Survey companies map quarries, power lines and farmland from sites with no runway and no room for a catapult. Multicopters land anywhere but cover too little ground per charge. Our customers need a fixed-wing survey drone that takes off and lands vertically, then cruises on its wing. They fly their own machines every week, carry them in an estate car and pay for every repair, so a damaged section must be replaceable in the field without sending the whole aircraft back.

The usual payload is a 510 g mapping camera: body 113 x 65 x 35 mm, lens 62 mm in diameter and 37 mm long, 1/4-20 tripod socket, 12 V supply. It looks straight down and must stay level at survey speed. Other sensors weigh up to 2 kg. Crews work in showers, summer heat and frost, and land on hard ground.

| Item | Target or limit |
|---|---|
| Yearly volume | 150 |
| Payload | 2 kg |
| Take-off mass, payload included | 11 kg at most |
| Endurance with the mapping camera | 150 minutes |
| Survey speed | 85 km/h |
| Assembled size, for a 3 m landing pad | span 2.8 m, length 1.7 m at most |
| Longest section when packed | 1.35 m |
| Field assembly | one person, hand tools, 15 minutes |
| Gust load | 4 g |
| Touchdown, level | 1 m/s |
| Highest nominal voltage on board | 44.4 V |
| Protection | IP54 |
| Air temperature | -20 to 45 °C |
| Price without camera | 18,000 euros |

---

**What the flight asks for**

Three cases size the aircraft: hover at full weight, a 4 g gust, and a 1 m/s touchdown. The battery packs weigh 4.2 kg, and the skins chosen below about 0.9. I estimate 10.7 to 10.8 kg with the camera and about 12.3 kg with a full 2 kg payload, and size the structure for a little more, 12.6 kg.

**Separate drives for lift and cruise**

Tilting the front rotors would save the pusher's motor, propeller and controller, about 340 g. But a 16 x 8 inch lift propeller advances only 0.203 m a turn, so at 85 km/h it pulls little below 6,970 rpm. The tilt joints would also be wearing parts that the operator pays for. I use four fixed lift rotors and one pusher with a 14.5 x 10 inch propeller.

The rotors stand on two booms, 850 mm apart each way. A tail carried on the pod would need a tube through the pusher's disc, so the booms carry an inverted-V tail. Rotor and pusher discs pass about 50 mm apart.

**Wing and tail**

The wing spans 2,500 mm with about 0.60 m². At 10.8 kg and 85 km/h it needs a lift coefficient of 106 / (341 x 0.60) = 0.52. This section then wants between 3 and 4 degrees, so it is rigged at 3 and the camera looks nearly straight down.

Each wing slides onto a 25/23 mm carbon joiner. At the root joint, 219 N of lift at 479 mm gives 105 N m, or 105,000 / 435 = 241 MPa. Outboard of x = 600 mm the 16/15 mm rear spar, taken alone, sees 27.4 N m, or 300 MPa. Both have to stay below the compressive strength of the tubes, which their supplier has yet to state. A 14 mm rear joiner only sets the incidence, so it enters a slot with fore-and-aft play.

**Sheet skins and what they cost in mass**

Carbon laminate would be lighter. But an aircraft has 16 skins, 2,400 a year, and each lay-up holds a mould for hours where a formed sheet holds it for minutes. The price aim decides for vacuum-formed ASA: 0.3 mm on wings and tail, 0.4 on the booms, 0.6 to 1 on the pod.

Such skins buckle unsupported. In wings and tail they are bonded to polystyrene cores of 25 g a litre. In the pod, laser-cut 2 mm plywood frames and walls carry the load. Fittings with sockets and double curves are sintered PA12, which needs no tools at 150 a year.

**Lift rotors and their booms**

At 12.6 kg each rotor lifts 31 N on average. Ideal power is 305 W; at 65 per cent efficiency the shaft needs 469 W, which at 5,960 rpm is 0.75 N m. The front pair carries 54 per cent of the weight and needs 0.81. The motor gives 0.7 N m rated and 1.4 peak, so it can lift this weight but runs overloaded; how long it may do so at 45 °C has to be tested. With a thrust coefficient of 0.094, four rotors at 7,500 rpm lift 195 N, 1.6 times that weight.

A rotor at full thrust bends the 22/20 mm boom tube by 49 N x 340 mm = 16.7 N m at the pylon's rear saddle, or 50 MPa. Two M5 bolts, 169 mm apart, hold each boom. Full thrust at the rear only pulls the front bolt with 49 x 349 / 169 = 101 N. Motor seats are milled 6061 aluminium, cross-pinned to the tubes so that the rotors stay upright.

**Two kinds of battery**

At peak torque the four motors draw 117 A at 44.4 V. From the 22.2 V cruise pack that would be 234 A, 6.7 times its 35 Ah rating, too much for cells built for energy. Two 4 Ah lithium-polymer packs in series feed the rotors, at up to 117 / 4 = 29 times their rating where 45 is allowed, and the 35 Ah lithium-ion pack feeds the pusher. Lift packs of 5 Ah would add 1.3 / 5 = 0.26 kg and bring the aircraft with its camera to as much as 11.1 kg. The standby rails from the lift packs keep the controls alive if the cruise pack drops out.

At 10.84 kg and an assumed lift-to-drag ratio of 12, cruise needs 8.86 N x 23.6 m/s = 209 W of thrust power, about 268 W at the shaft. That is 0.32 N m at 8,000 rpm or 0.41 at 6,200, around the pusher's rated 0.4 and far below its peak of 1.2.

**Control surfaces in heat and frost**

At survey speed an aileron asks for about 0.1 N m at full travel; its servo gives 0.3 rated and 0.75 stalled, through equal 15 mm levers. The shorter ruddervators use the same servo. The sintered surfaces grow about 1 mm between inner and outer hinge over 40 K. The inner lugs therefore place them, and they slide 2 mm each way on the outer ones.

**Landing**

Each leg bow is one strip of 7075-T6, 26 x 3 mm at the block. I estimate that a 1 m/s touchdown sinks the pod 39 mm and puts 142 N on each foot. At the block's edge that gives 142 x 123 / 39 = 448 MPa, where the sheet is guaranteed about 470 before it yields: too little to spare on an estimate. The pusher's disc clears the ground by 61 mm with the legs unloaded, so 22 mm remain. A landing on one bow alone bends it; two screws change it.

**Leads across the joints**

Each lift motor has its own 40 A fuse and 14 AWG pair. The pairs cross the wing root and the pylon through blind-mate connectors, so nobody plugs leads by hand there. Tail servo leads end in ring contacts inside the couplings, which mate at any angle. The camera lead has a service loop, so the payload can be lowered and unplugged.

**Building and repairing it**

Frames, leg blocks and walls are bonded into the belly, then the decks close it. Boards, autopilot, receiver and radio enter through the hatch and leave the same way. The cores and the boom's rib are threaded onto the spars before the wing skins close. In the field, each wing takes one lock screw, each boom two bolts and the tail two hand nuts. Wings, booms, tail, legs and pusher drive can each be replaced alone.

**Check against the brief**

The smaller cruise pack, the wider leg bows and the rotors' move forward, all asked for below, aren't yet in the model that follows; they hold up its release.

- Payload 2 kg: missed within the mass limit, though the bay is laid out for it. Heavy sensors must fly with a 15 Ah cruise pack: 12.3 - 3.2 x 20 / 35 = 10.5 kg, for about 50 minutes with a fifth in reserve. Its place has to be worked out, as the centre of gravity moves aft and the lift packs lie on the big pack; its cells must also be shown to give the pusher's 53 A peak, 53 / 15 = 3.5 times their rating.
- Take-off mass 11 kg: missed, as a 2 kg payload brings it to about 12.3 kg. Sheet skins explain only part of it: all 16 weigh about 0.9 kg. With the camera, the 4 Ah lift packs keep it to 11.1 - 0.26 = 10.84 kg at most. That is an estimate close to the limit, so the aircraft has to be weighed, and the hover time tested in frost.
- Endurance: missed on these estimates. 777 Wh / 310 W, with motor losses, avionics and camera included, is 150 minutes to an empty pack; with a fifth in reserve, about two hours. Keeping that reserve for 150 minutes takes 310 x 2.5 / 0.8 = 969 Wh, about 0.8 kg of extra cells, which breaks the mass limit: will the buyer accept two hours?
- Survey speed 85 km/h: to be tested, as it takes about all of the pusher's rated torque. By calculation the camera then stays within 1 degree of level.
- Size: met, 2,500 mm by 1,508 mm with the front blades pointing forward.
- Packed length: met, 1,192 mm for a boom with its blades turned across.
- Field assembly in 15 minutes: to be tested.
- Gust 4 g: not shown yet. The tubes see up to 300 MPa, and need a guaranteed strength above that at 45 °C; the glue joints are to be tested.
- Touchdown: not shown yet. The upward push on four feet alone takes the bows to 448 / 470 = 95 per cent of yield, and drag on the feet also twists them and loads the bonds of the leg blocks. Wider bows have to be worked out for both loads before release.
- Voltage: met, 44.4 V.
- IP54: to be tested. The hatch squeezes its foam from 3 to 2 mm. Wing roots that butt bare would let rain in, so each root stub carries a foam ring, which the wing squeezes from 2 to 1.3 mm before its spar stops on the pod's sleeve.
- Temperature: to be tested, above all the lift motors and the standby converter at 45 °C.
- Price: not costed, which has to be done before release. Formed skins, laser-cut plywood, stock tubes and untooled fittings serve it.

One more weak spot: the centre of gravity lies about 32 mm ahead of the rotors' middle, so the front pair carries 54 per cent of the hover load. To even that out, the rotors have to move forward on the wing, which isn't drawn yet.

design.py (build123d, millimetres) builds the pieces and their assembly, and ends with product, the parts list, where each made piece names the folder of its shop programs. Its other words: bodies: what moves as one, the first standing still; joins: how the copies of a body hold; joints: a tree, each at 0 in the pose drawn; loops: pins that close a linkage; cables: drawn only; order: each copy with the way it comes from, and how far; show: about six seconds of the product at work; carries: the load of its use; yearly: how many are made in a year; spec: the ratings, loads, sizes and flows of such a product; drives: what moves each axis; tools: tool points with their payload; balances: it walks, flies, swims or balances. Part 1 of 4:

FILE: design.py
"""Electric fixed-wing VTOL survey aircraft: four lift rotors on two booms, a pusher and an inverted-V tail.

The nose points to -Y, so port is +X and starboard is -X."""

import math
from bisect import bisect
from functools import cache

from build123d import *


# ---------------------------------------------------------------- general arrangement
SPAN, LENGTH = 2500, 1480
NOSE_Y = -600
POD_Z, WING_Z, BOOM_Z, TAIL_Z = 245, 283, 240, 580  # pod parting, wing chord, boom axis and tail top above the floor
BOOM_X, ROTOR_Y = 425, 425
SIDES, ENDS = {"Port": 1, "Starboard": -1}, {"front": -1, "rear": 1}

SKIN, BOOM_WALL, BELLY_WALL, DECK_WALL, HATCH_WALL = 0.3, 0.4, 0.6, 1, 0.8
STRIP_T, POD_STRIP, BOOM_STRIP = 0.3, 16, 12  # glass-epoxy strips lap the seams of pod and booms from inside
BOND, SEAM = 0.18, 0.08  # glue line to a skin, and half the glue line between two shells
SLIP = 0.2  # play of a bonded tube or tab in its hole
PLY, RIB_T, PRINT_WALL = 2, 1.5, 1  # plywood frames, plywood ribs and sintered fittings
LEAN = 0.035  # draft of the pod and boom shells at their parting
EDGE = 1.4  # thickness of every trailing edge
CUTTER_R = 2  # inside corners of routed openings

# ---------------------------------------------------------------- wing, about its chord plane
INCIDENCE = 3  # the pod flies level at 85 km/h
WING_NOSES = ((108, -176), (432, -145), (885, -72), (1180, 7))  # x and y along the leading edge
WING_TE, WING_THICK, CAMBER = 136, 0.125, 0.02
ROOT_X, TIP_X = WING_NOSES[0][0], WING_NOSES[-1][0]
TIP_ROWS = ((1205, 20, 137, 2), (1225, 37, 137, 8), (1240, 60, 133, 15), (SPAN / 2, 89, 120, 22))  # x, nose, tail, rise
TIP_SPIGOT, TIP_WALLS = 12, (1.8, 1.4, 1.2)
MAIN_AT, REAR_AT, TIP_SPAR_AT = (-55, 4), (46, 4), (62, 3)  # y and z of the spars
MAIN_JOINER, MAIN_SLEEVE = (25, 23), (27, 25.1)  # carbon tubes, outside and bore
REAR_JOINER, REAR_SPAR, OUTER_SPAR, TIP_SPAR = (14, 12), (16, 15), (25, 24), (8, 6)
MAIN_JOINER_LENGTH, REAR_JOINER_OUT, JOINER_NOSE = 560, 18, 0.7  # the rear joiner only sets the incidence
JOINER_FLOAT, FUNNEL = 1.2, 1.5  # rear joiner and lock pin enter slots that are so much longer fore and aft, through a funnel
REAR_SPAR_X, REAR_SPAR_SEAT, TIP_SPAR_X = (ROOT_X + REAR_JOINER_OUT + 2, 1000), 12, (900, 1196)
JOINER_STOP, JOINER_STOP_X = (25, 21), (MAIN_JOINER_LENGTH / 2 + 0.25, MAIN_JOINER_LENGTH / 2 + 4.25)  # keeps the joiner in the middle
OUTER_SPAR_X = (JOINER_STOP_X[1], 600)  # bonded in the main spar
ROOT_RIB, BOOM_RIB, RIB_END, CORE_END = 12, 20, WING_TE - 15, WING_TE - 5  # widths of the two sintered ribs, and where ribs and cores end aft
SLEEVE_END = BOOM_X + BOOM_RIB / 2
LOOM_WAY, LEAD_WAY = (-23, 31, -2, 14), (9, (26, 4))  # cable ways in the inner and the outer core
LOCK_AT, LOCK_D, LOCK_OUT, LOCK_IN, LOCK_FLAT, LOCK_NOSE = (-105, 3), 8, 14, 11, 3, (1.5, 3)  # pin of the wing lock
LOCK_SCREW_AT, LOCK_SPACER, LOCK_SPACER_LENGTH = 7, (7, 5), 10
LOCK_SEAT = LOCK_AT[1] - LOCK_FLAT - LOCK_SPACER_LENGTH
LOCK_GROOVE_AT, LOCK_GROOVE_D, LOCK_GROOVE_W = -6, 6.8, 4  # keys the pin in its glue
BOLTS = ((-93, 18, 40), (76, 10.5, 30))  # boom bolts: y, top of the hardpoint, length
BUSH_D, BUSH_FOOT, BUSH_BORE, BUSH_HEAD = 12, -17, 5.5, (9, 5)
KEY_AT, KEY_D, KEY_LENGTH = (5.5, 31.5, -8), 4, 14  # a peg in the wing and one in the pylon butt if a boom is offered to the wrong wing
PITOT_X, PITOT_Y, PITOT_D = -102, (-254, -156), 4

# Blind-mate connectors in the D-sub DB shell (9W4): each lift motor has a pair of power contacts
# Each comes with a seal under its flange, which is drawn as part of it
PLUG_Y, PLUG_Z, BOOM_PLUG_Z = -2, 4, -11
PLUG_FLANGE, PLUG_BODY, PLUG_PITCH, PLUG_SEAT, PLUG_BACK, PLUG_LAND = (53, 12.5), (40.7, 10), 47, 4.2, 11, 12
PLUG_MOUTH, PLUG_PAIR, PLUG_POLE = (38.3, 7.8), 11.5, 3.4

# ---------------------------------------------------------------- control surfaces, about the middle of their hinge
FLAP_CHORD, FLAP_R, FLAP_WALL, FLAP_GAP = 36, 5.4, 0.8, 2
AILERON_X, AILERON_Z, AILERON_HALF, RUDDER_HALF = 859, 2.3, 273, 179
AILERON_RANGE, RUDDER_RANGE = 20, 25
HINGE_Y = WING_TE - FLAP_CHORD
SHROUD, WEB_AT = 3.5, 7  # the skins and the hinge web end so far ahead of the hinge
HINGE_ROD, LUG, LUG_EYE, LUG_BORE, LUG_FROM_END = 3, 4, 7, 3.2, 19
LUG_PLAY, LUG_FLOAT = 0.3, 2  # nylon grows with heat: the inner hinges place a surface, and it slides on the outer ones
HINGE_ROD_SHORT = 8  # the rod is bonded only where it enters, and its far end floats in the surface's hollow
DOWEL_D, DOWEL_Y = 4, 11
HORN_T, HORN, LINK_OFFSET, LINK_LENGTH = 2, 15, 5, 14  # horn and servo arm are equally long
AILERON_CUT, RUDDER_CUT = (half + HORN_T / 2 + FLAP_GAP for half in (AILERON_HALF, RUDDER_HALF))
AILERON_ROD, RUDDER_ROD = (2 * half + HORN_T - HINGE_ROD_SHORT for half in (AILERON_HALF, RUDDER_HALF))
RIB_XS = (AILERON_X - AILERON_CUT, AILERON_X + AILERON_CUT + RIB_T)

# Servo bay, about the servo's axis in the plane of its arm
SERVO_X, SERVO_Y, SERVO_T, SERVO_LEAD_Y = (2.5, 33.5), (-23, 7), 10, -1
SERVO_LUGS = ((18, -26.5), (18, 10.5))
BAY_X, BAY_Y, BAY_RIM, BAY_R = (-11, 42), (-32, 16), 4, 4.5
BAY_SCREWS = [(x, y) for x in (BAY_X[0] + BAY_R, BAY_X[1] - BAY_R) for y in (BAY_Y[0] + BAY_R, BAY_Y[1] - BAY_R)]
BAY_SEAT = -SERVO_T / 2 - 1.5
WING_SERVO, TAIL_SERVO = (-92, -3.8), (-59, 0)  # y and z from the hinge
WING_PUSHROD, TAIL_PUSHROD = 75, 45

# ---------------------------------------------------------------- tail
TAIL_CHORD, TAIL_THICK, TAIL_TOP_HALF, TAIL_BEND_R = 140, 0.13, 108, 40
TAIL_HINGE_Y = NOSE_Y + LENGTH - FLAP_CHORD
TAIL_NOSE = FLAP_CHORD - TAIL_CHORD
TAIL_SLOPE = math.degrees(math.atan2(TAIL_Z - BOOM_Z, BOOM_X - TAIL_TOP_HALF))
TAIL_SIDE = math.hypot(TAIL_Z - BOOM_Z, BOOM_X - TAIL_TOP_HALF)
PANEL_HALF, SHOE, SHOE_D = 205, 30, 26
TAIL_SPIGOT = PANEL_HALF - RUDDER_CUT - 0.5
TAIL_SPAR, TAIL_SPAR_Y, TAIL_LEAD_WAY, TAIL_LEAD_ASIDE = (8, 6), -22, 7, 21
COUPLING_Y, COUPLING_THREAD, COUPLING_NUT_D = 676, 27, 32  # M27 x 1
COUPLING_PILOT, COUPLING_SHANK, COUPLING_BORE, COUPLING_SLEEVE = 20, 20, 17, (24.5, 20)
COUPLING_WEB, COUPLING_NOSE, COUPLING_FACE, COUPLING_FLANGE, COUPLING_END = 4, 6.5, 26, 29, 84  # along the axis
NUT_MOUTH, NUT_BACK, SHOE_FRONT = 18, 40, 49  # the nut draws back clear of its thread, so the tail is pushed home first
TAIL_PLUG_D, TAIL_PLUG_COLLAR, TAIL_PLUG_ENDS = 12, (15, 1), (8, 18)
NUT_RING, NUT_RING_Z, NUT_RING_ROOT, NUT_RING_GROOVE = (20, 1.5), 33, 22.4, 2  # an O-ring brakes the nut against shaking loose

# ---------------------------------------------------------------- boom, about its axis; rows: y, half width, height, depth, fullness
BOOM = ((-490, 0, 0, 0, 2), (-482, 15, 11, 12, 2), (-458, 30, 21, 23, 2.2), (-ROTOR_Y, 38, 26, 28, 2.5), (-375, 35, 25, 27, 2.5),
        (-295, 29, 24, 24, 2.6), (295, 29, 24, 24, 2.6), (375, 35, 25, 27, 2.5), (ROTOR_Y, 38, 26, 28, 2.5), (470, 31, 22, 23, 2.3),
        (525, 17, 16, 16, 2), (595, 12.5, 12.5, 12.5, 2))
BOOM_END, BOOM_STRIP_Y, BOOM_TUBE, TAIL_TUBE = 585, (-470, 560), (22, 20), (22, 21)
MOTOR_HOLE, ACCESS_HOLE = 60, 34
PYLON_W, PYLON_Y, PYLON_FOOT = 30, (-115, 121), 18
CABLE_WAY = (19, -3, 11)
CRADLE_Y, CRADLE, CRADLE_END, CRADLE_HALF, CRADLE_CROWN = 245, 80, 2.5, 27.2, 19
ESC, ESC_TOP, ESC_EAR, ESC_PITCH = (24, 56, 10), -13, -19, 64
SEAT_W, SEAT_L, SEAT_Z, SEAT_PLATE, SEAT_POCKET = 32, 38, (-13, 14), 3, (28, 34, 4.5)
SEAT_SOCKET_D, SEAT_SOCKET_END, SEAT_BORE, SEAT_STOP_D, SEAT_CENTRE_D, SEAT_LEAD = 24.5, 45, 22.1, 19, 10, 0.4
FORMER_Y, CONE_FORMER_Y = (ROTOR_Y + way * (SEAT_SOCKET_END + RIB_T / 2) for way in (-1, 1))
PIN_D, PIN_HOLE, PIN_LENGTH, SEAT_PIN_Y, PYLON_PIN_Y = 3, 3.1, 25, 32, -78  # upright cross pins place and clock all that sits on the boom tube
BOOM_PINS = (PYLON_PIN_Y, -CRADLE_Y, CRADLE_Y, SEAT_PIN_Y - ROTOR_Y, ROTOR_Y - SEAT_PIN_Y, ROTOR_Y + SEAT_PIN_Y)

# ---------------------------------------------------------------- motors: bell, length to the propeller, stack, bearing, base screws
LIFT_MOTOR = dict(bell=57, length=36, stack=12, teeth=24, bearing=(5, 11, 5), circle=25, screw=3)  # 4 x M3 on a 25 circle
PUSH_MOTOR = dict(bell=50, length=52, stack=25, teeth=12, bearing=(6, 13, 5), circle=30, screw=4)  # 4 x M4 on a 30 circle
MOTOR_BASE, STACK_Z = 5.5, 9
LIFT_PROP, LIFT_HUB, PROP_PITCH, PROP_PILOT, PROP_PLATE = 406, 8, 12, 4, (20, 2)  # 2 x M3 at 12
PUSH_PROP, PUSH_HUB, PUSH_STUD, PUSH_ANGLE, PUSH_TWIST = 368, 12, 8, 5, 1.35
BLADE = ((0.04, 15, 4, 0.3), (0.15, 25, 20, 0.16), (0.3, 41, 21, 0.1), (0.45, 41, 18.5, 0.09),
         (0.7, 31, 13, 0.08), (0.9, 20, 10, 0.07), (1, 9, 9, 0.07))  # radius, chord, angle, thickness
ROTORS = {"port front": (1, -1, -1, 3), "port rear": (1, 1, 1, -12), "starboard front": (-1, -1, 1, 5), "starboard rear": (-1, 1, -1, 9)}  # side, end, sense, angle

# ---------------------------------------------------------------- pod, about its parting plane; rows as for the boom
POD = ((NOSE_Y, 0, 0, 0, 2), (-590, 18, 14, 17, 2), (-555, 44, 32, 41, 2.1), (-485, 69, 50, 68, 2.4), (-380, 88, 67, 92, 2.7),
       (-260, 95, 79, 104, 3), (-120, 95, 84, 105, 3.2), (40, 94, 82, 105, 3.2), (145, 89, 74, 101, 3), (235, 68, 56, 77, 2.6),
       (300, 49, 41, 49, 2.2), (350, 30, 29, 30, 2))
POD_END, POD_STRIP_Y, DECK_JOINT = 338, (-575, 285), -185  # the nose cover ends at the wing
COAMING_JOINT = -150  # the coaming bridges the joint of the decks
HATCH = ((-482, 52), (-440, 64), (-380, 74), (-290, 81), (-220, 80), (-165, 74), (-100, 66), (-20, 62), (70, 60), (172, 58))  # y, half width
HATCH_R, HATCH_GAP = 8, 0.5
HATCH_SCREWS = [(side * x, y) for x, y in ((63, -365), (65, -210), (47, -35), (43, 150)) for side in (1, -1)]  # sunk flush
HATCH_WELL, HATCH_BOSS, HATCH_WASHER = (8, 2.3), 12, (7, 3.2, 0.5)
RAIL, RAIL_GAP, RAIL_JOINT = (2.4, 9), 1, -145  # width and depth of the frame that stiffens the edge of the hatch
LEDGE, LEDGE_DEPTH, COAMING_DEPTH, TONGUE_DEPTH, SEAL = 8, 2.8, 3.9, 6.5, (4, 3)
ANTENNA_AT, ANTENNA_HOLE, SMA, SMA_STUD = (-44, -145), 6.5, (6.35, 25.4 / 36), 9  # SMA panel hole and 1/4-36 thread
FRAMES = {"Nose": (-325, 30, 24), "Middle": (-101, 45, 34), "Rear": (128, 44, -17)}  # y, top, top between the walls
BULKHEAD_Y, GLAND, GLAND_AT, GLAND_WAYS = 188, (24, 4.2, 30), (0, 40), (-6, 0, 6)  # hole that passes an XT90, bore, flange
BREATHER, BREATHER_HOLE, BREATHER_AT = (20, 0.3), 12, (34, 35)  # it lets the outside pressure in to the barometer and keeps spray out
WALL_X, WALL_Y, WALL_FOOT, WALL_LOW, WALL_HIGH, LAP_Z = 50, (-333, BULKHEAD_Y), -79, 5, 64, -40
FLOOR_Z, SHELF_Z, TAB = -75, FRAMES["Rear"][2], 20  # undersides of the battery floor and the avionics shelf
FLOOR_TABS, SHELF_TABS = (-300, -255, -182, -116), (-75, 15, 105, 165)
PUSH_Y, PUSH_PLATE, PUSH_PLATE_T, PUSH_PLATE_SCREWS = 306, (58.8, 32.8), 2.5, (51, 25)  # the plate passes through the open end of the pod
PUSH_TAB, PUSH_TAB_Z, PUSH_TAB_TIP = (14, 113), -19.5, (7, 10, 3)  # the plate's tongue, the height of its top, and its tip: width, length, nose
GROMMET, GROMMET_Y = (10, 7, 13), 197  # it holds the tongue's tip: hole, bore, flange
FIREWALL_T, FIREWALL_WINDOW = 1.5, (-19, 19, -36, 28, 10)
FIREWALL_Y = PUSH_Y - PUSH_PLATE_T - FIREWALL_T
COLLAR, COLLAR_RIM, STRUT_D, STRUTS = 14, 6, 4.5, ((0, (33, 22)), (-48, (34, -25)))  # struts: height at the side wall, and place on the collar
CRUISE_PACK, LIFT_PACK, PACK_PLAY = (95, 220, 85), (47, 134, 41), 1
PACK_Y, LIFT_PACK_Y = (FRAMES["Middle"][0] - PACK_PLAY - pack[1] / 2 for pack in (CRUISE_PACK, LIFT_PACK))
PACK_TRAY_T, PACK_FENCE = 1, (80, 1.5, 16)
STRAP_YS, STRAP_W, STRAP_T = (-225, -142), 20, 1.2
VENT_YS, VENT = (205, 217, 229), (44, 5)  # cooling inlets of the pusher
LOOM_HOLE, HOSE_AT, HOSE_HOLE = 20, (-138, 1), 8  # a loom hole passes an XT60

LEG_YS, LEG_TOP, LEG_T, LEG_ANGLE, LEG_KNEE = (-222, 155), 137, 3, 59, 70
LEG_R = 6 * LEG_T  # the hard temper cracks in a tighter bend
LEG_WIDE, LEG_SLIM, FOOT_X, FOOT_D, FOOT_PAD = 26, 13, 175, 32, (20, 3)
LEG_BREAK = 0.3  # the legs are handled, so their edges are broken all round
LEG_BOLT_X, LEG_BLOCK = 15, (2 * (WALL_X + PLY), 30)  # the bolts stand far inside the edges over which the bow flexes
CHEEK_T, CHEEK_LAP, CHEEK_LEAD = 2, 15, 1  # a leg block's cheeks are bonded to the outer faces of the side walls
FLANGE, FLANGE_DEPTH = 6, 1.9

# Payload bay and avionics
BAY_WINDOW, BELLY_Z = (100, 166), -107
CAMERA_Y, CAMERA_BODY, CAMERA_LENS, CAMERA_OPENING = -4, (65, 113, 35), (62, 37), (84, 126)
CAMERA_PLUG, CAMERA_PLUG_AT, CAMERA_SOCKET = (6.5, 16, 8), (40, 55), (6, 8, 3)  # an angled plug on the camera's flank, which passes the opening with it
PLATE, PLATE_T, PLATE_SCREWS, PLATE_LIP = (96, 154), 1.5, (72, 142), 9
GASKET_T, GASKET_GAP, GASKET_STOP, WINDOW_SEAL_T = 2, 1.3, 7, 1  # four stops leave the foam squeezed by 35 per cent
GLASS_D, GLASS_T, LENS_HOLE = 66, 2, 54
DAMPER, CAMERA_DAMPERS, CAMERA_CRADLE = (8, 10), (48, 84), (36, 100, 68)  # cradle: reach, length, height
PLATE_Z = BELLY_Z - GASKET_GAP - PLATE_T
CRADLE_Z = PLATE_Z + PLATE_T + DAMPER[1]
LENS_Z, TRIPOD_Z, CRADLE_SHOULDER = 4, 58, 12  # above the cradle's underside
CRADLE_TOP, CRADLE_HOLES = 32, ((6.6, TRIPOD_Z), (28, 28))  # width of the upright's top; its holes and their heights
PANEL_SEAL = (10, 6.4, 0.8)  # sealing washer of the switch and the aerial, squeezed from 1
SWITCH_Y, PANEL_Z, PANEL_T, SWITCH_BUSH, SWITCH_DEPTH = -450, -54, 3, (6, 9), 14  # under the nose, outside all five discs
WELL_D, COMPASS, COMPASS_Z = 32, (50, 14), 10  # the switch's well carries the upright satellite aerial and the compass, far from all power leads
DIPOLE, DIPOLE_AT = (18, 0.8, 84), (-62, -8)  # the radio's aerial stands on the bulkhead, inside the plastic skin
BOARD_T, STANDOFF = 1.6, 8
BOARDS = {"Lift": (-56, (94, 80), (84, 70)), "Power": (29, (94, 84), (84, 74))}  # y, size, hole pitch
# Power connectors: board half, height of the cable half, half the pitch of the poles, hole, depth of the mouth
POWER_PLUGS = {"XT90": ((10, 21, 16), 12, 5.5, 6.2, 9), "XT60": ((8, 15.6, 12), 10, 3.6, 4.4, 7), "AS150": ((13, 26, 16), 14, 6, 7.2, 10)}
POWER_PLUGS_AT = {"XT90": ("Power", 0, ((29, -22), (-29, -22))), "XT60": ("Lift", 0, ((41, 21), (31.5, 21), (-41, 21), (-31.5, 21))),
                  "AS150": ("Lift", 90, ((13.5, 30), (-13.5, 30)))}  # board, angle, places
HEADERS_AT = {"Power": {"port wing": (42.5, 20), "starboard wing": (-42.5, 20), "autopilot": (22, 37), "camera": (6, 37), "arming": (-5, 37),
                        "pusher": (-16, 37), "standby": (0, -36)}, "Lift": {"standby": (-14, -34), "autopilot": (14, -34)}}
TRAY_Y, TRAY, TRAY_DAMPERS = 104, (84, 42), (72, 22)
AUTOPILOT, RECEIVER, RADIO, AIRSPEED = (54, 39, 18), (38, 50, 12), (28, 50, 12), (9, 24, 18)
RECEIVER_AT, RADIO_AT, AIRSPEED_AT, SOCKET_DEPTH = (22, 160), (-22, 160), (-83, 8), 4
PUSH_ESC, PUSH_ESC_Y, PUSH_ESC_PITCH, PUSH_ESC_EAR = (30, 66, 15), 253, 76, 2

# Standard fasteners: head diameter, head height, key
CAP_HEADS = {3: (5.5, 3, 2.5), 4: (7, 4, 3), 5: (8.5, 5, 4)}  # ISO 4762
BUTTON_HEADS = {3: (5.7, 1.65, 2), 4: (7.6, 2.2, 2.5), 5: (9.5, 2.75, 3)}  # ISO 7380
PAN_HEADS = {2.2: (4.2, 1.8, 1.5), 2.9: (5.5, 2.4, 2)}
CLEAR = {2: 2.2, 2.2: 2.6, 2.9: 3.2, 3: 3.4, 4: 4.5, 5: 5.5}
PILOT = {2.2: 1.7, 2.9: 2.3}
CLINCH = (4.2, 0.9, 6.3, 1.5)  # self-clinching nut M3: shank and body, across and high
INSERTS = {3: 5, 5: 8}  # length of a heat-set insert; its hole is 1 wider than its thread

UP, DOWN = (Align.CENTER, Align.CENTER, Align.MIN), (Align.CENTER, Align.CENTER, Align.MAX)
FAR = 2000
RIGGED = Rot(-INCIDENCE, 0, 0)
WING_ON_POD, WING_ON_BOOM = Pos(0, 0, WING_Z - POD_Z) * RIGGED, Pos(0, 0, WING_Z - BOOM_Z) * RIGGED


# ---------------------------------------------------------------- faired bodies


def faired(rows, s):
    """The row at station s, on curves that pass through the given rows and never overshoot them."""
    steps = [b[0] - a[0] for a, b in zip(rows, rows[1:])]
    rates = [[(v - u) / h for u, v in zip(a, b)] for a, b, h in zip(rows, rows[1:], steps)]
    slopes = [rates[0], *([2 * p * q / (p + q) if p * q > 0 else 0 for p, q in zip(a, b)] for a, b in zip(rates, rates[1:])), rates[-1]]
    k = min(max(bisect([r[0] for r in rows], s) - 1, 0), len(steps) - 1)
    t, h = (s - rows[k][0]) / steps[k], steps[k]
    return [(1 + 2 * t) * (1 - t) ** 2 * a + t * (1 - t) ** 2 * h * p + t * t * (3 - 2 * t) * b + t * t * (t - 1) * h * q
            for a, b, p, q in zip(rows[k], rows[k + 1], slopes[k], slopes[k + 1])]


def spline(points, ways=None):
    """A curve through points at even steps, so that the sections of a loft match point for point."""
    return Edge.make_spline(points, ways, parameters=list(range(len(points))), scale=False)


def box(x0, x1, y0, y1, z0, z1):
    return Solid.make_box(abs(x1 - x0), abs(y1 - y0), abs(z1 - z0), Plane((min(x0, x1), min(y0, y1), min(z0, z1))))


def rod(d, a, b):
    """A cylinder from point a to point b."""
    way = Vector(b) - Vector(a)
    return Solid.make_cylinder(d / 2, way.length, Plane(a, z_dir=way))


def oval_point(row, turn):
    """Across and up on the section (y, half width, height, depth, fullness), turn degrees round from its right edge."""
    _, half, high, deep, full = row
    c, s = math.cos(math.radians(turn)), math.sin(math.radians(turn))
    r = (abs(c) ** full + abs(s) ** full) ** (-1 / full)
    return half * r * c * (1 - LEAN * r * abs(s)), (high if s > 0 else deep) * r * s


def hull_row(rows, y):
    """Section of a pod or boom at y. The rows are faired over the root of the distance from the tip, which rounds the nose."""
    tip = rows[0][0]
    return [y, *faired([(math.sqrt(r[0] - tip), *r[1:]) for r in rows], math.sqrt(max(y - tip, 0)))[1:]]


def hull_height(rows, x, y, side=1):
    """How far the hull lies above (side 1) or below (-1) its parting at x, y."""
    row, wide, narrow = hull_row(rows, y), 0.0, 90.0
    for _ in range(30):
        turn = (wide + narrow) / 2
        wide, narrow = (turn, narrow) if oval_point(row, turn)[0] > abs(x) else (wide, turn)
    return oval_point(row, side * turn)[1]


def hull_inset_row(rows, y, inset):
    """The section at y that lies inset inside the hull, its slope allowed for."""
    row, ahead, behind = (hull_row(rows, y + d) for d in (0, -0.01, 0.01))
    return [y, *(row[i] - inset * math.hypot(1, (behind[i] - ahead[i]) / 0.02) for i in (1, 2, 3)), row[4]]


def hull_wire(row):
    halves = []
    for start in (0, 180):
        points = [Vector(x, row[0], z) for x, z in (oval_point(row, start + 15 * k) for k in range(13))]
        lean, rise = LEAN * points[0].X * math.radians(15), points[6].Z * math.radians(15)
        halves.append(spline(points, [Vector(-lean, 0, rise), Vector(-lean, 0, -rise)]))
    return Wire(halves)


@cache
def hull(rows, inset=0.0, count=52):
    """A pod or boom along Y, parted at z = 0; with inset, the room inside it."""
    first, last = rows[0][0] + 0.4 + 1.3 * max(inset, 0), rows[-1][0] - max(inset, 0)
    stations = [first + (last - first) * math.sin(k / count * math.pi / 2) ** 2 for k in range(count + 1)]
    return Solid.make_loft([hull_wire(hull_inset_row(rows, y, inset)) for y in stations])


def hull_face(rows, y, inset):
    """The section of a frame, for a sketch on across(y)."""
    return Face(hull_wire([0, *hull_inset_row(rows, y, inset)[1:]])).rotate(Axis.X, -90)


def foil_point(chord, thick, camber, s):
    """NACA four-figure section: distance from the nose, and height. s runs from -1 (tail, below) through 0 (nose) to 1."""
    u, r = s * s, abs(s)
    half = 5 * thick * chord * (0.2969 * r - 0.126 * u - 0.3516 * u ** 2 + 0.2843 * u ** 3 - 0.1036 * u ** 4) + EDGE / 2 * u
    return chord * u, 4 * camber * chord * u * (1 - u) + math.copysign(half, s)


def foil_face(foil, inset=0.0):
    """The section (nose, chord, thickness, camber), inset square to its outline, for a sketch on a YZ plane."""
    nose, *form = foil

    def at(s):
        (y, z), (ya, za), (yb, zb) = (foil_point(*form, s + d) for d in (0, -1e-5, 1e-5))
        run = math.hypot(yb - ya, zb - za)
        return Vector(nose + y + inset * (zb - za) / run, z - inset * (yb - ya) / run)
    end = 1.0
    while foil_point(*form, end)[1] - foil_point(*form, -end)[1] < 2 * inset + 0.3:
        end -= 0.0001
    points = [at(end * k / 14) for k in range(14, -15, -1)]
    return Face(Wire([spline(points), Edge.make_line(points[-1], points[0])]))


def foil_wire(x, foil, inset=0.0, rise=0.0):
    return (Plane((x, 0, rise), (0, 1, 0), (1, 0, 0)) * foil_face(foil, inset)).outer_wire()


def foil_height(foil, y, side):
    return foil_point(*foil[1:], side * math.sqrt((y - foil[0]) / foil[1]))[1]


def wing_foil(x):
    """The wing's section at x; the leading edge is the cubic through its four points."""
    nose = sum(y * math.prod((x - b) / (a - b) for b, _ in WING_NOSES if b != a) for a, y in WING_NOSES)
    return nose, WING_TE - nose, WING_THICK, CAMBER


TAIL_FOIL = (TAIL_NOSE, TAIL_CHORD, TAIL_THICK, 0)


@cache
def wing_body(inset=0.0):
    """The port wing, from inside the pod to past the seam of the tip."""
    first, last = ROOT_X - 48 - inset, TIP_X + 16 + inset
    return Solid.make_loft([foil_wire(x, wing_foil(x), inset) for x in (first + (last - first) * k / 8 for k in range(9))])


@cache
def panel_body(inset=0.0):
    """A tail panel, a little longer than its skins."""
    half = PANEL_HALF + 16 + inset
    return Solid.extrude(Face(foil_wire(-half, TAIL_FOIL, inset)), (2 * half, 0, 0))


def across(y):
    """The sketch plane square to the flight path at y: X to port, Y up, facing the nose."""
    return Plane((0, y, 0), (1, 0, 0), (0, -1, 0))


def grid(pitch, centre=(0, 0)):
    """The four corners of a hole pattern."""
    return [(centre[0] + i * pitch[0] / 2, centre[1] + j * pitch[1] / 2) for i in (1, -1) for j in (1, -1)]


def window(x0, x1, y0, y1, r=CUTTER_R):
    """A rectangle with round corners."""
    with BuildSketch() as sketch:
        with Locations(((x0 + x1) / 2, (y0 + y1) / 2)):
            RectangleRounded(abs(x1 - x0), abs(y1 - y0), r)
    return sketch.sketch


def disc(d, at=(0, 0)):
    with BuildSketch() as sketch:
        with Locations(at):
            Circle(d / 2)
    return sketch.sketch


def turned(outline):
    """A piece that is revolved about Z from points (radius, z)."""
    with BuildPart() as piece:
        with BuildSketch(Plane.XZ):
            Polygon(*outline, align=None)
        revolve(axis=Axis.Z)
    return piece.part


def mirrored(port_piece):
    with BuildPart() as piece:
        add(port_piece)
        mirror(about=Plane.YZ, mode=Mode.REPLACE)
    return piece.part


def shell(outside, room, keep, openings):
    """A formed skin: what lies in the box keep, with its routed openings."""
    with BuildPart() as skin:
        add(outside)
        add(keep, mode=Mode.INTERSECT)
        add(room, mode=Mode.SUBTRACT)
        for opening in openings.values():
            extrude(opening, amount=200, both=True, mode=Mode.SUBTRACT)
    return skin.part


@cache
def seam_strip(rows, walls, wide, start, end):
    """A strip that is bonded inside a pod or boom along its port seam; walls are those of the upper and the lower shell."""
    def flank(y, wall, depth, face):
        points = []
        for z, inset in ((0, max(walls)), (wide / 4, wall), (wide / 2, wall)):
            _, half, high, deep, full = hull_inset_row(rows, y, inset + BOND + depth)
            rise = z / (high if face > 0 else deep)
            points.append(Vector(half * (1 - rise ** full) ** (1 / full) * (1 - LEAN * rise), y, face * z))
        return points

    def section(y):
        edges = []
        for face, wall in zip((1, -1), walls):
            outside, inside = (flank(y, wall, depth, face) for depth in (0, STRIP_T))
            edges += [spline(outside), Edge.make_line(outside[-1], inside[-1]), spline(inside)]
        return Wire(edges)
    return Solid.make_loft([section(start + (end - start) * math.sin(k / 40 * math.pi / 2) ** 2) for k in range(41)])


def frame_face(rows, y, walls, gap=BOND, strip=0):
    """The section of a frame inside the upper and the lower shell of a pod or boom, with room for their joining strips."""
    with BuildSketch() as section:
        for wall, half in zip(walls, (Keep.TOP, Keep.BOTTOM)):
            add(hull_face(rows, y, wall + gap).split(Plane.ZX.offset(-0.5), half))
        if strip:
            Rectangle(FAR, strip + 1, mode=Mode.SUBTRACT)
            add(hull_face(rows, y, max(walls) + 2 * BOND + STRIP_T))
    return section.sketch


def funnel(d, at, x, way):
    """The mouth of a slot along X that is JOINER_FLOAT longer than it is high."""
    with BuildPart() as mouth:
        for depth, grow in ((0, 2 * FUNNEL), (2 * FUNNEL, 0)):
            with BuildSketch(Plane.YZ.offset(x + way * depth)):
                with Locations(at):
                    SlotOverall(d + JOINER_FLOAT + grow, d + grow)
        loft()
    return mouth.part


# ---------------------------------------------------------------- wing

WING_BAY = (AILERON_X, HINGE_Y + WING_SERVO[0], AILERON_Z + WING_SERVO[1])
TAIL_BAY = (0, *TAIL_SERVO)
PLUG_RECESS = (PLUG_FLANGE[0] + 2, PLUG_FLANGE[1] + 2)


def bay_opening(bay, grow=0.0):
    return window(bay[0] + BAY_X[0] - grow, bay[0] + BAY_X[1] + grow, bay[1] + BAY_Y[0] - grow, bay[1] + BAY_Y[1] + grow, BAY_R + grow)


def wing_openings(face):
    """What is routed out of the upper (1) or lower (-1) port skin."""
    openings = {f"hardpoint {k}": disc(BUSH_D + 0.6, (BOOM_X, y)) for k, (y, _, _) in enumerate(BOLTS, 1)}
    if face < 0:
        long, wide = PLUG_RECESS[0] / 2 + 0.5, PLUG_RECESS[1] / 2 + 0.5
        openings |= {f"key {k}": disc(KEY_D + 1.6, (BOOM_X + way * KEY_AT[0], KEY_AT[1])) for k, way in enumerate((1, -1), 1)}
        openings |= {"boom connector": window(BOOM_X - wide, BOOM_X + wide, PLUG_Y - long, PLUG_Y + long), "servo bay": bay_opening(WING_BAY)}
    return openings | {"aileron": window(AILERON_X - AILERON_CUT, AILERON_X + AILERON_CUT, HINGE_Y - SHROUD, WING_TE + 8)}


@cache
def wing_skin(face):
    return shell(wing_body(), wing_body(SKIN), box(ROOT_X, TIP_X, -FAR, FAR, face * SEAM, face * 50), wing_openings(face))


def make_port_upper_skin():
    return wing_skin(1)


def make_port_lower_skin():
    return wing_skin(-1)


def make_starboard_upper_skin():
    return mirrored(wing_skin(1))


def make_starboard_lower_skin():
    return mirrored(wing_skin(-1))


def make_rib(number):
    """Closes the inner (1) or outer (2) end of the aileron's cut-out, with its outer face on x = 0"""
    with BuildPart() as rib:
        with BuildSketch(Plane.YZ):
            add(foil_face(wing_foil(RIB_XS[number - 1]), SKIN + BOND))
            with Locations((HINGE_Y - WEB_AT - RIB_T, 0)):
                Rectangle(FAR, 100, align=(Align.MAX, Align.CENTER), mode=Mode.SUBTRACT)
            with Locations((CORE_END, 0)):
                Rectangle(FAR, 100, align=(Align.MIN, Align.CENTER), mode=Mode.SUBTRACT)
        extrude(amount=-RIB_T)
    return rib.part


def core_pockets(bay, hinge, half):
    """Room in a foam core for a servo with its frame and lead, and for the tongues of the hinge lugs."""
    (x, y, z), rim = bay, BAY_RIM + BOND
    with BuildPart() as pockets:
        with BuildSketch(Plane.XY.offset(z + SERVO_T / 2 + 1.5)):
            add(window(x + BAY_X[0] - rim, x + BAY_X[1] + rim + 4, y + BAY_Y[0] - rim, y + BAY_Y[1] + rim + 4))
        extrude(amount=-50)
        with Locations(*[(x + at, hinge[0] - WEB_AT - RIB_T, hinge[1]) for at in lug_places(half)]):
            Box(LUG + 2, 6, LUG + 1)
    return pockets.part


# Rigid foam fills wings and tail panels: the skins are bonded to it all over and on both sides of their seams, so they neither buckle nor part.

@cache
def make_port_inner_core():
    boss = REAR_SPAR[0] / 2 + 2.5
    with BuildPart() as core:
        add(wing_body(SKIN + BOND))
        add(box(ROOT_X + ROOT_RIB, BOOM_X - BOOM_RIB / 2, -FAR, CORE_END, -50, 50), mode=Mode.INTERSECT)
        with BuildSketch(Plane.YZ):
            add(window(*LOOM_WAY, 5))
            add(disc(MAIN_SLEEVE[0] + SLIP, MAIN_AT))
            add(disc(REAR_SPAR[0] + SLIP, REAR_AT))
        extrude(amount=BOOM_X, mode=Mode.SUBTRACT)
        add(box(0, REAR_SPAR_X[0] + REAR_SPAR_SEAT + 0.5, REAR_AT[0] - boss, REAR_AT[0] + boss, -50, 50), mode=Mode.SUBTRACT)
    return core.part


@cache
def make_port_outer_core():
    ways = ((OUTER_SPAR[0] + SLIP, MAIN_AT, 0, OUTER_SPAR_X[1] + 0.5), (REAR_SPAR[0] + SLIP, REAR_AT, 0, REAR_SPAR_X[1] + 0.5),
            (TIP_SPAR[0] + SLIP, TIP_SPAR_AT, TIP_SPAR_X[0], FAR), (*LEAD_WAY, 0, AILERON_X))
    with BuildPart() as core:
        add(wing_body(SKIN + BOND))
        add(box(SLEEVE_END, TIP_X - TIP_SPIGOT, -FAR, CORE_END, -50, 50), mode=Mode.INTERSECT)
        add(box(RIB_XS[0] - RIB_T, RIB_XS[1], HINGE_Y - WEB_AT - RIB_T, FAR, -50, 50), mode=Mode.SUBTRACT)
        for d, at, start, end in ways:
            add(rod(d, (start, *at), (end, *at)), mode=Mode.SUBTRACT)
        add(core_pockets(WING_BAY, (HINGE_Y, AILERON_Z), AILERON_HALF), mode=Mode.SUBTRACT)
    return core.part


def lug_places(half):
    """Where the four hinges lie along a surface of two halves."""
    return [way * (HORN_T / 2 + x) for way in (1, -1) for x in (LUG_FROM_END - LUG_FLOAT + LUG_PLAY, half - LUG_FROM_END)]


def hinge_web(cut, half, heights):
    """Closes the skins ahead of a control surface; heights gives its upper and lower edge along the hinge"""
    xs = [cut * k / 2 for k in range(-2, 3)]
    with BuildPart() as web:
        with BuildSketch(across(0)):
            with BuildLine():
                upper, lower = (Spline(*[(x, heights(x, face) - face * (SKIN + BOND)) for x in xs]) for face in (1, -1))
                Line(upper @ 0, lower @ 0)
                Line(upper @ 1, lower @ 1)
            make_face()
            with Locations(*[(x, 0) for x in lug_places(half)]):
                Rectangle(LUG + SLIP, LUG + SLIP, mode=Mode.SUBTRACT)
        extrude(amount=RIB_T / 2, both=True)
    return web.part


def make_aileron_web():
    return hinge_web(AILERON_CUT, AILERON_HALF, lambda x, face: foil_height(wing_foil(AILERON_X + x), HINGE_Y - WEB_AT, face) - AILERON_Z)


@cache
def plug_pocket():
    """Room of one connector half, from the mating plane along +Z, with the pilot holes of its screws."""
    with BuildPart() as pocket:
        with BuildSketch(Plane.XY.offset(-2)):
            RectangleRounded(*PLUG_RECESS, 1)
        extrude(amount=PLUG_SEAT + 2)
        with BuildSketch():
            RectangleRounded(PLUG_BODY[0] + 0.6, PLUG_BODY[1] + 0.6, 1)
            with GridLocations(PLUG_PITCH, 0, 2, 1):
                Circle(PILOT[2.9] / 2)
        extrude(amount=PLUG_BACK + 2)
    return pocket.part


def root_plug_place(side, way):
    """A connector half at the wing root: way 1 is the wing's, -1 the pod's."""
    return Location(Plane((side * ROOT_X, PLUG_Y, PLUG_Z), (0, side * way, 0), (side * way, 0, 0)))


def boom_plug_place(way):
    """A connector half between wing (1) and boom (-1), in the wing's heights."""
    return Location(Plane((0, PLUG_Y, BOOM_PLUG_Z), (0, way, 0), (0, 0, way)))


def root_bosses(main, rear):
    """Solid land round the spars, the lock pin and the connector, for a sketch on a YZ plane."""
    with BuildSketch() as land:
        for at, d in ((MAIN_AT, main), (REAR_AT, rear), (LOCK_AT, LOCK_D)):
            with Locations(at):
                Circle(d / 2 + 2)
                Rectangle(6, 60)
        with Locations((PLUG_Y, PLUG_Z)):
            RectangleRounded(PLUG_RECESS[0] + 3, PLUG_RECESS[1] + 3, 2)
    return land.sketch


@cache
def make_port_root_rib():
    """Carries the lock pin and the wing's connector; a slot takes the rear joiner, and behind it the rear spar stops on a shoulder"""
    x1, boss = ROOT_X + ROOT_RIB, REAR_SPAR[0] / 2 + 2
    with BuildPart() as rib:
        add(box(ROOT_X, x1, -FAR, RIB_END, -50, 50))
        with BuildSketch(Plane.YZ.offset(ROOT_X + PRINT_WALL)):
            add(foil_face(wing_foil(x1), SKIN + BOND + PRINT_WALL))
            add(window(RIB_END - 6, FAR, -50, 50), mode=Mode.SUBTRACT)
            add(root_bosses(MAIN_SLEEVE[0], REAR_SPAR[0] + FUNNEL), mode=Mode.SUBTRACT)
        extrude(amount=ROOT_RIB, mode=Mode.SUBTRACT)
        add(rod(2 * boss, (x1 - 1, *REAR_AT), (REAR_SPAR_X[0] + REAR_SPAR_SEAT, *REAR_AT)))
        add(wing_body(SKIN + BOND), mode=Mode.INTERSECT)
        for at, d, start in ((MAIN_AT, MAIN_SLEEVE[0], 0), (REAR_AT, REAR_SPAR[0], REAR_SPAR_X[0])):
            add(rod(d + SLIP, (start, *at), (FAR, *at)), mode=Mode.SUBTRACT)
        with BuildSketch(Plane.YZ):
            with Locations(REAR_AT):
                SlotOverall(REAR_JOINER[0] + SLIP + JOINER_FLOAT, REAR_JOINER[0] + SLIP)
        extrude(amount=REAR_SPAR_X[0] - PRINT_WALL, mode=Mode.SUBTRACT)
        add(funnel(REAR_JOINER[0] + SLIP, REAR_AT, ROOT_X, 1), mode=Mode.SUBTRACT)
        with BuildSketch(Plane.YZ):
            add(disc(LOCK_D + SLIP, LOCK_AT))
            add(window(-FAR, FAR, -50, LOCK_AT[1] - LOCK_FLAT - SLIP / 2), mode=Mode.SUBTRACT)
        extrude(amount=ROOT_X + LOCK_IN, mode=Mode.SUBTRACT)
        add(root_plug_place(1, 1) * plug_pocket(), mode=Mode.SUBTRACT)
    return rib.part


def make_starboard_root_rib():
    return mirrored(make_port_root_rib())


def key_holes():
    """The two places of a key peg between wing and pylon, in the wing's heights."""
    x, y, z = KEY_AT
    return [rod(KEY_D + SLIP, (way * x, y, z - KEY_LENGTH / 2 - 0.1), (way * x, y, z + KEY_LENGTH / 2 + 0.1)) for way in (1, -1)]


def make_boom_rib():
    """Ties the two hardpoints to both spars and holds the boom's connector"""
    foil = wing_foil(SLEEVE_END)
    plug_y = (PLUG_Y - PLUG_RECESS[0] / 2 - 1.5, REAR_AT[0])
    with BuildPart() as rib:
        with BuildSketch(Plane.YZ):
            add(foil_face(foil, SKIN + BOND))
            add(window(RIB_END, FAR, -50, 50), mode=Mode.SUBTRACT)
        extrude(amount=BOOM_RIB / 2, both=True)
        with BuildPart(mode=Mode.SUBTRACT):
            with BuildSketch(Plane.YZ):
                add(foil_face(foil, SKIN + BOND + PRINT_WALL))
                add(window(RIB_END - 6, FAR, -50, 50), mode=Mode.SUBTRACT)
                add(window(*plug_y, -50, BOOM_PLUG_Z + PLUG_LAND), mode=Mode.SUBTRACT)
                for at, tube in ((MAIN_AT, MAIN_SLEEVE), (REAR_AT, REAR_SPAR)):
                    with Locations(at):
                        Circle(tube[0] / 2 + 1.6, mode=Mode.SUBTRACT)
                        Rectangle(10, 60, mode=Mode.SUBTRACT)
            extrude(amount=BOOM_RIB, both=True)
            add(box(-1, 1, -FAR, plug_y[0], -50, 50), mode=Mode.SUBTRACT)
            add(box(-1, 1, REAR_AT[0], FAR, -50, 50), mode=Mode.SUBTRACT)
            for y, _, _ in BOLTS:
                add(rod(BUSH_D + 4, (0, y, -50), (0, y, 50)), mode=Mode.SUBTRACT)
        for at, tube in ((MAIN_AT, MAIN_SLEEVE), (REAR_AT, REAR_SPAR)):
            add(rod(tube[0] + SLIP, (-50, *at), (50, *at)), mode=Mode.SUBTRACT)
        for y, _, _ in BOLTS:
            add(rod(BUSH_D + SLIP, (0, y, -50), (0, y, 50)), mode=Mode.SUBTRACT)
        add([boom_plug_place(1) * plug_pocket(), *key_holes()], mode=Mode.SUBTRACT)
    return rib.part


def hardpoint_outline(top):
    r, head, length = BUSH_D / 2, BUSH_HEAD[0] / 2, top - BUSH_FOOT
    return [(BUSH_BORE / 2, 0), (r - 0.5, 0), (r, 0.5), (r, length - 0.3), (r - 0.3, length), (head, length),
            (head, length - BUSH_HEAD[1]), (BUSH_BORE / 2, length - BUSH_HEAD[1])]


def make_front_hardpoint():
    return turned(hardpoint_outline(BOLTS[0][1]))


def make_rear_hardpoint():
    return turned(hardpoint_outline(BOLTS[1][1]))


def make_lock_pin():
    """Its cone finds the slot in the root stub; the lock screw draws its flat, which also clocks it in the root rib, onto the spacer"""
    r, g, z0, z1 = LOCK_D / 2, LOCK_GROOVE_D / 2, LOCK_GROOVE_AT - LOCK_GROOVE_W / 2, LOCK_GROOVE_AT + LOCK_GROOVE_W / 2
    blank = turned([(0, -LOCK_IN), (r, -LOCK_IN), (r, z0), (g, z0), (g, z1), (r, z1), (r, LOCK_OUT - LOCK_NOSE[1]), (r - LOCK_NOSE[0], LOCK_OUT), (0, LOCK_OUT)])
    with BuildPart() as pin:
        add(blank)
        add(box(-LOCK_D, -LOCK_FLAT, -LOCK_D, LOCK_D, -50, 50), mode=Mode.SUBTRACT)
        add(rod(4, (-LOCK_D, 0, LOCK_SCREW_AT), (LOCK_D, 0, LOCK_SCREW_AT)), mode=Mode.SUBTRACT)  # M4
    return pin.part


@cache
def make_port_wing_tip():
    """An upturned cap on a spigot, with a socket for the tip spar; its double curve can't be drawn with the skins"""
    rows = [(TIP_X, wing_foil(TIP_X), 0)] + [(x, (nose, tail - nose, WING_THICK, CAMBER), rise) for x, nose, tail, rise in TIP_ROWS]
    spigot = [foil_wire(x, rows[0][1], SKIN + BOND + 0.9) for x in (TIP_X - TIP_SPIGOT - 1, TIP_X + 1)]
    land = TIP_SPAR[0] / 2 + 1.5
    with BuildPart() as tip:
        add(Solid.make_loft([foil_wire(x, foil, rise=rise) for x, foil, rise in rows]))
        with BuildSketch(Plane.YZ.offset(TIP_X)):
            add(foil_face(rows[0][1], SKIN + BOND))
            add(window(RIB_END, FAR, -50, 50), mode=Mode.SUBTRACT)
        extrude(amount=-TIP_SPIGOT)
        with BuildPart(mode=Mode.SUBTRACT):
            add(Solid.make_loft(spigot + [foil_wire(x, foil, wall, rise) for (x, foil, rise), wall in zip(rows[1:], TIP_WALLS)], ruled=True))
            add(box(0, FAR, RIB_END - 6, FAR, -50, 50), mode=Mode.SUBTRACT)
            add(box(0, TIP_SPAR_X[1] + 2, TIP_SPAR_AT[0] - land, TIP_SPAR_AT[0] + land, -50, 50), mode=Mode.SUBTRACT)
        add(rod(TIP_SPAR[0] + SLIP, (0, *TIP_SPAR_AT), (TIP_SPAR_X[1] + 0.5, *TIP_SPAR_AT)), mode=Mode.SUBTRACT)
    return tip.part


def make_starboard_wing_tip():
    return mirrored(make_port_wing_tip())


# ---------------------------------------------------------------- control surfaces and their drives

def flap_face(inset=0.0):
    """A round nose on the hinge and two flats to the trailing edge."""
    r = FLAP_R - inset
    reach = math.hypot(FLAP_CHORD, EDGE / 2)
    lean = math.asin(FLAP_R / reach) - math.atan2(EDGE / 2, FLAP_CHORD)
    shoulder = (r * math.sin(lean), r * math.cos(lean))
    tail = (shoulder[0] + (shoulder[1] - EDGE / 2) / math.tan(lean), EDGE / 2)
    with BuildSketch() as section:
        with BuildLine():
            Polyline(shoulder, tail, (tail[0], -tail[1]), (shoulder[0], -shoulder[1]))
            ThreePointArc(shoulder, (-r, 0), (shoulder[0], -shoulder[1]))
        make_face()
    return section.sketch


def flap_half(length):
    """Half a control surface, hollow, with a notch for a hinge near each end; sintered"""
    notches = [(way * (length / 2 - LUG_FROM_END), 0) for way in (1, -1)]
    notch = (LUG + 2 * LUG_FLOAT, LUG_EYE + 1.4)
    with BuildPart() as flap:
        with BuildSketch(Plane.YZ):
            add(flap_face())
        extrude(amount=length / 2, both=True)
        with BuildPart(mode=Mode.SUBTRACT):
            with BuildSketch(Plane.YZ):
                add(flap_face(FLAP_WALL))
            extrude(amount=length / 2 - 3, both=True)
            with Locations(*notches):
                Box(notch[0] + 4, notch[1] + 2, 20, mode=Mode.SUBTRACT)
                with Locations((0, -5)):
                    Box(notch[0] + 4, 10, 20, mode=Mode.SUBTRACT)
        with Locations(*notches):
            Box(*notch, 20, mode=Mode.SUBTRACT)
            with Locations((0, -5)):
                Box(notch[0], 10, 20, mode=Mode.SUBTRACT)
        with BuildSketch(Plane.YZ):
            Circle((HINGE_ROD + 0.1) / 2)
            add(disc(DOWEL_D + 0.1, (DOWEL_Y, 0)))
        extrude(amount=length, both=True, mode=Mode.SUBTRACT)
    return flap.part


def make_aileron_half():
    return flap_half(AILERON_HALF)


def make_ruddervator_half():
    return flap_half(RUDDER_HALF)


def make_horn():
    """Bonded between the two halves, where the hinge rod and a dowel key it"""
    with BuildPart() as horn:
        with BuildSketch(Plane.YZ):
            add(flap_face())
            Polygon((1.5, -4), (-3.3, 1.1 - HORN), (3.2, -HORN - 1.4), (12, -3), align=None)
            add(disc(7, (0, -HORN)))
            for d, at in ((HINGE_ROD + 0.1, (0, 0)), (DOWEL_D + 0.1, (DOWEL_Y, 0)), (CLEAR[2], (0, -HORN))):
                add(disc(d, at), mode=Mode.SUBTRACT)
        extrude(amount=HORN_T / 2, both=True)
    return horn.part

def make_hinge_lug():
    """An eye for the hinge rod, with a shoulder and a tongue that are bonded to the web"""
    with BuildPart() as lug:
        with BuildSketch(Plane.YZ):
            Circle(LUG_EYE / 2)
            Rectangle(WEB_AT + RIB_T + 2, LUG, align=(Align.MAX, Align.CENTER))
            Circle(LUG_BORE / 2, mode=Mode.SUBTRACT)
        extrude(amount=LUG / 2, both=True)
        add(box(-LUG, LUG, -WEB_AT, 1 - WEB_AT, -LUG_EYE / 2, LUG_EYE / 2))
        chamfer(lug.faces().sort_by(Axis.Y)[0].edges(), 0.5)
    return lug.part


def servo_frame(body, bay):
    """A ring that is bonded inside the lower skin, with a boss for each screw of the cover"""
    seat = bay[2] - SERVO_T / 2
    with BuildPart() as frame:
        with BuildSketch(Plane.XY.offset(seat + 1.5)):
            add(bay_opening(bay, BAY_RIM))
            add(bay_opening(bay), mode=Mode.SUBTRACT)
        extrude(amount=-12)
        with BuildSketch(Plane.XY.offset(seat)):
            with Locations(*[(bay[0] + x, bay[1] + y) for x, y in BAY_SCREWS]):
                RectangleRounded(2 * BAY_R + 1, 2 * BAY_R + 1, BAY_R)
                Circle(PILOT[2.2] / 2, mode=Mode.SUBTRACT)
        extrude(amount=6)
        add(body(SKIN + BOND), mode=Mode.INTERSECT)
    return frame.part


def servo_cover(body, bay):
    """Flush with the lower skin; the servo lies on it, screwed to two posts"""
    seat = bay[2] - SERVO_T / 2
    with BuildPart() as cover:
        with BuildSketch(Plane.XY.offset(seat)):
            add(bay_opening(bay, -0.3))
            with Locations(bay[:2]):
                RectangleRounded(HORN_T + 1.4, 19, 1, mode=Mode.SUBTRACT)
        extrude(amount=-12)
        add(body(), mode=Mode.INTERSECT)
        with Locations(*[(bay[0] + x, bay[1] + y, bay[2] - 1) for x, y in SERVO_LUGS]):
            Cylinder(3.2, SERVO_T / 2 - 0.5, align=DOWN)
            Cylinder(PILOT[2.2] / 2, 5.2, align=DOWN, mode=Mode.SUBTRACT)
        with Locations(*[(bay[0] + x, bay[1] + y, bay[2] + BAY_SEAT) for x, y in BAY_SCREWS]):
            Cylinder(CLEAR[2.2] / 2, 10, mode=Mode.SUBTRACT)
            Cylinder(PAN_HEADS[2.2][0] / 2 + 0.3, 10, align=DOWN, mode=Mode.SUBTRACT)
    return cover.part


@cache
def make_port_servo_frame():
    return servo_frame(wing_body, WING_BAY)


@cache
def make_port_servo_cover():
    return servo_cover(wing_body, WING_BAY)


def make_starboard_servo_frame():
    return mirrored(make_port_servo_frame())


def make_starboard_servo_cover():
    return mirrored(make_port_servo_cover())


def make_tail_servo_frame():
    return servo_frame(panel_body, TAIL_BAY)


def make_tail_servo_cover():
    return servo_cover(panel_body, TAIL_BAY)


# ---------------------------------------------------------------- tail

def tail_openings(face):
    return ({"servo bay": bay_opening(TAIL_BAY)} if face < 0 else {}) | {"ruddervator": window(-RUDDER_CUT, RUDDER_CUT, -SHROUD, FLAP_CHORD + 8)}


def tail_skin(face):
    return shell(panel_body(), panel_body(SKIN), box(BOND / 2 - PANEL_HALF, PANEL_HALF - BOND / 2, -FAR, FAR, face * SEAM, face * 50), tail_openings(face))


def make_outer_tail_skin():
    return tail_skin(1)


def make_inner_tail_skin():
    return tail_skin(-1)


def make_tail_core():
    """The servo's lead comes from the one end in the port panel, and from the other in the starboard one"""
    half, lead = PANEL_HALF - TAIL_SPIGOT, TAIL_SERVO[0] + SERVO_LEAD_Y
    with BuildPart() as core:
        with BuildSketch(Plane.YZ):
            add(foil_face(TAIL_FOIL, SKIN + BOND))
            with Locations((-WEB_AT - RIB_T, 0)):
                Rectangle(100, 100, align=(Align.MIN, Align.CENTER), mode=Mode.SUBTRACT)
            add(disc(TAIL_SPAR[0] + SLIP, (TAIL_SPAR_Y, 0)), mode=Mode.SUBTRACT)
        extrude(amount=half, both=True)
        add(core_pockets(TAIL_BAY, (0, 0), RUDDER_HALF), mode=Mode.SUBTRACT)
        for y, way in ((lead, 1), (lead + TAIL_LEAD_ASIDE, -1)):
            add(rod(TAIL_LEAD_WAY, (0, y, 1.5), (way * FAR, y, 1.5)), mode=Mode.SUBTRACT)
    return core.part


def make_tail_web():
    return hinge_web(RUDDER_CUT, RUDDER_HALF, lambda x, face: foil_height(TAIL_FOIL, -WEB_AT, face))


def tail_room(inset):
    """The hollow of a sintered tail fitting, on both sides of the land that takes the spar."""
    with BuildSketch() as room:
        add(foil_face(TAIL_FOIL, inset))
        add(window(FLAP_CHORD - 16, FAR, -50, 50), mode=Mode.SUBTRACT)
        with Locations((TAIL_SPAR_Y, 0)):
            Rectangle(TAIL_SPAR[0] + 3 if inset > PRINT_WALL else 1, 50, mode=Mode.SUBTRACT)
    return room.sketch


@cache
def tail_spigot():
    """Enters a panel along +X and takes the end of its spar"""
    with BuildPart() as spigot:
        with BuildSketch(Plane.YZ):
            add(foil_face(TAIL_FOIL, SKIN + BOND))
            add(window(FLAP_CHORD - 12, FAR, -50, 50), mode=Mode.SUBTRACT)
            add(tail_room(SKIN + BOND + 0.9), mode=Mode.SUBTRACT)
            add(disc(TAIL_SPAR[0] + SLIP, (TAIL_SPAR_Y, 0)), mode=Mode.SUBTRACT)
        extrude(amount=TAIL_SPIGOT)
    return spigot.part


def make_tail_shoe():
    """Joins a panel, which leaves along +X, to the coupling on the boom's axis."""
    front, seat = (COUPLING_Y + z - TAIL_HINGE_Y for z in (SHOE_FRONT, COUPLING_END))
    r = SHOE_D / 2
    with BuildPart() as shoe:
        with BuildSketch():
            with BuildLine():
                Polyline((r, -50), (r, front + 2), (r - 1.5, front), (0, front), (0, FLAP_CHORD), (2.5, FLAP_CHORD))
                TangentArc((r, -50), (2.5, FLAP_CHORD), tangent=(0, 1))
            make_face()
        revolve(axis=Axis.Y)
        with BuildSketch(Plane.YZ):
            add(foil_face(TAIL_FOIL))
        extrude(amount=SHOE)
        add(Pos(SHOE, 0, 0) * tail_spigot())
        with BuildPart(mode=Mode.SUBTRACT):
            with BuildSketch():
                Polygon((0, front - 1), ((COUPLING_SHANK + SLIP) / 2, front - 1), ((COUPLING_SHANK + SLIP) / 2, seat), (r - 4.5, seat), (r - 4.5, seat + 2),
                        (r - 1.2, seat + 5), (r - 1.2, -48), (r - 3.4, -12), (3, 24), (0, 24), align=None)
            revolve(axis=Axis.Y)
            with BuildSketch(Plane.YZ):  # the panel's hollow opens into the cone's all along
                add(tail_room(SKIN + BOND + 0.9))
                add(window(-FAR, seat + 3, -50, 50), mode=Mode.SUBTRACT)
            extrude(amount=SHOE)
    return shoe.part


def make_tail_top():
    """The flat top with its two elbows, in one sintered piece"""
    lead = TAIL_BEND_R * math.tan(math.radians(TAIL_SLOPE / 2))
    flat, stub = TAIL_TOP_HALF - lead, TAIL_SIDE - SHOE - 2 * PANEL_HALF - lead
    elbow = Axis((flat, 0, -TAIL_BEND_R), (0, 1, 0))
    beyond = Plane(Pos(flat, 0, -TAIL_BEND_R) * Rot(0, TAIL_SLOPE, 0) * Pos(0, 0, TAIL_BEND_R) * Plane.YZ.location)
    with BuildPart() as top:
        for section, end, mode in ((foil_face(TAIL_FOIL), foil_face(TAIL_FOIL), Mode.ADD), (tail_room(PRINT_WALL), tail_room(SKIN + BOND + 0.9), Mode.SUBTRACT)):
            extrude(Plane.YZ * section, amount=flat, dir=(1, 0, 0), mode=mode)
            revolve((Plane.YZ.offset(flat) * section).faces(), elbow, TAIL_SLOPE, mode=mode)
            extrude(beyond * end, amount=stub, dir=beyond.z_dir, mode=mode)
        add(Pos(beyond.offset(stub).origin) * Rot(0, TAIL_SLOPE, 0) * tail_spigot())
        mirror(about=Plane.YZ)
    return top.part


# The coupling's pieces lie along Z, from the end of the tail tube.
SLEEVE_R, PILOT_R, PLUG_R, THREAD_R, SHANK_R = COUPLING_SLEEVE[0] / 2, COUPLING_PILOT / 2, TAIL_PLUG_D / 2 + 0.05, COUPLING_THREAD / 2, COUPLING_SHANK / 2
SOCKET_OUTLINE = [(SEAT_BORE / 2, 0), (SEAT_BORE / 2, 0.4 - COUPLING_SLEEVE[1]), (SEAT_BORE / 2 + 0.4, -COUPLING_SLEEVE[1]), (SLEEVE_R - 0.3, -COUPLING_SLEEVE[1]),
                  (SLEEVE_R, 0.3 - COUPLING_SLEEVE[1]), (SLEEVE_R, NUT_MOUTH - 1.25), (THREAD_R, NUT_MOUTH), (THREAD_R, COUPLING_FACE - 0.8),
                  (THREAD_R - 0.8, COUPLING_FACE), (PILOT_R + 1, COUPLING_FACE), (PILOT_R, COUPLING_FACE - 1), (PILOT_R, COUPLING_WEB), (PLUG_R, COUPLING_WEB), (PLUG_R, 0)]
SPIGOT_OUTLINE = [(PLUG_R, COUPLING_NOSE), (PILOT_R - 1, COUPLING_NOSE), (PILOT_R - 0.04, COUPLING_NOSE + 2), (PILOT_R - 0.04, COUPLING_FACE), (SLEEVE_R, COUPLING_FACE),
                  (SLEEVE_R, COUPLING_FLANGE), (SHANK_R, COUPLING_FLANGE), (SHANK_R, COUPLING_END - 0.5), (SHANK_R - 0.5, COUPLING_END),
                  (COUPLING_BORE / 2, COUPLING_END), (COUPLING_BORE / 2, COUPLING_NOSE + COUPLING_WEB), (PLUG_R, COUPLING_NOSE + COUPLING_WEB)]
NUT_OUTLINE = [(THREAD_R + 0.3, NUT_MOUTH), (COUPLING_NUT_D / 2 - 1, NUT_MOUTH), (COUPLING_NUT_D / 2, NUT_MOUTH + 1), (COUPLING_NUT_D / 2, NUT_BACK - 6),
               (SHOE_D / 2, NUT_BACK), (SHANK_R + 0.15, NUT_BACK), (SHANK_R + 0.15, COUPLING_FLANGE + 0.5), (SHANK_R + 0.65, COUPLING_FLANGE),
               (THREAD_R + 0.2, COUPLING_FLANGE), (THREAD_R + 0.2, COUPLING_FACE), (THREAD_R, COUPLING_FACE), (THREAD_R, NUT_MOUTH + 0.3)]


def make_coupling_socket():
    return turned(SOCKET_OUTLINE)
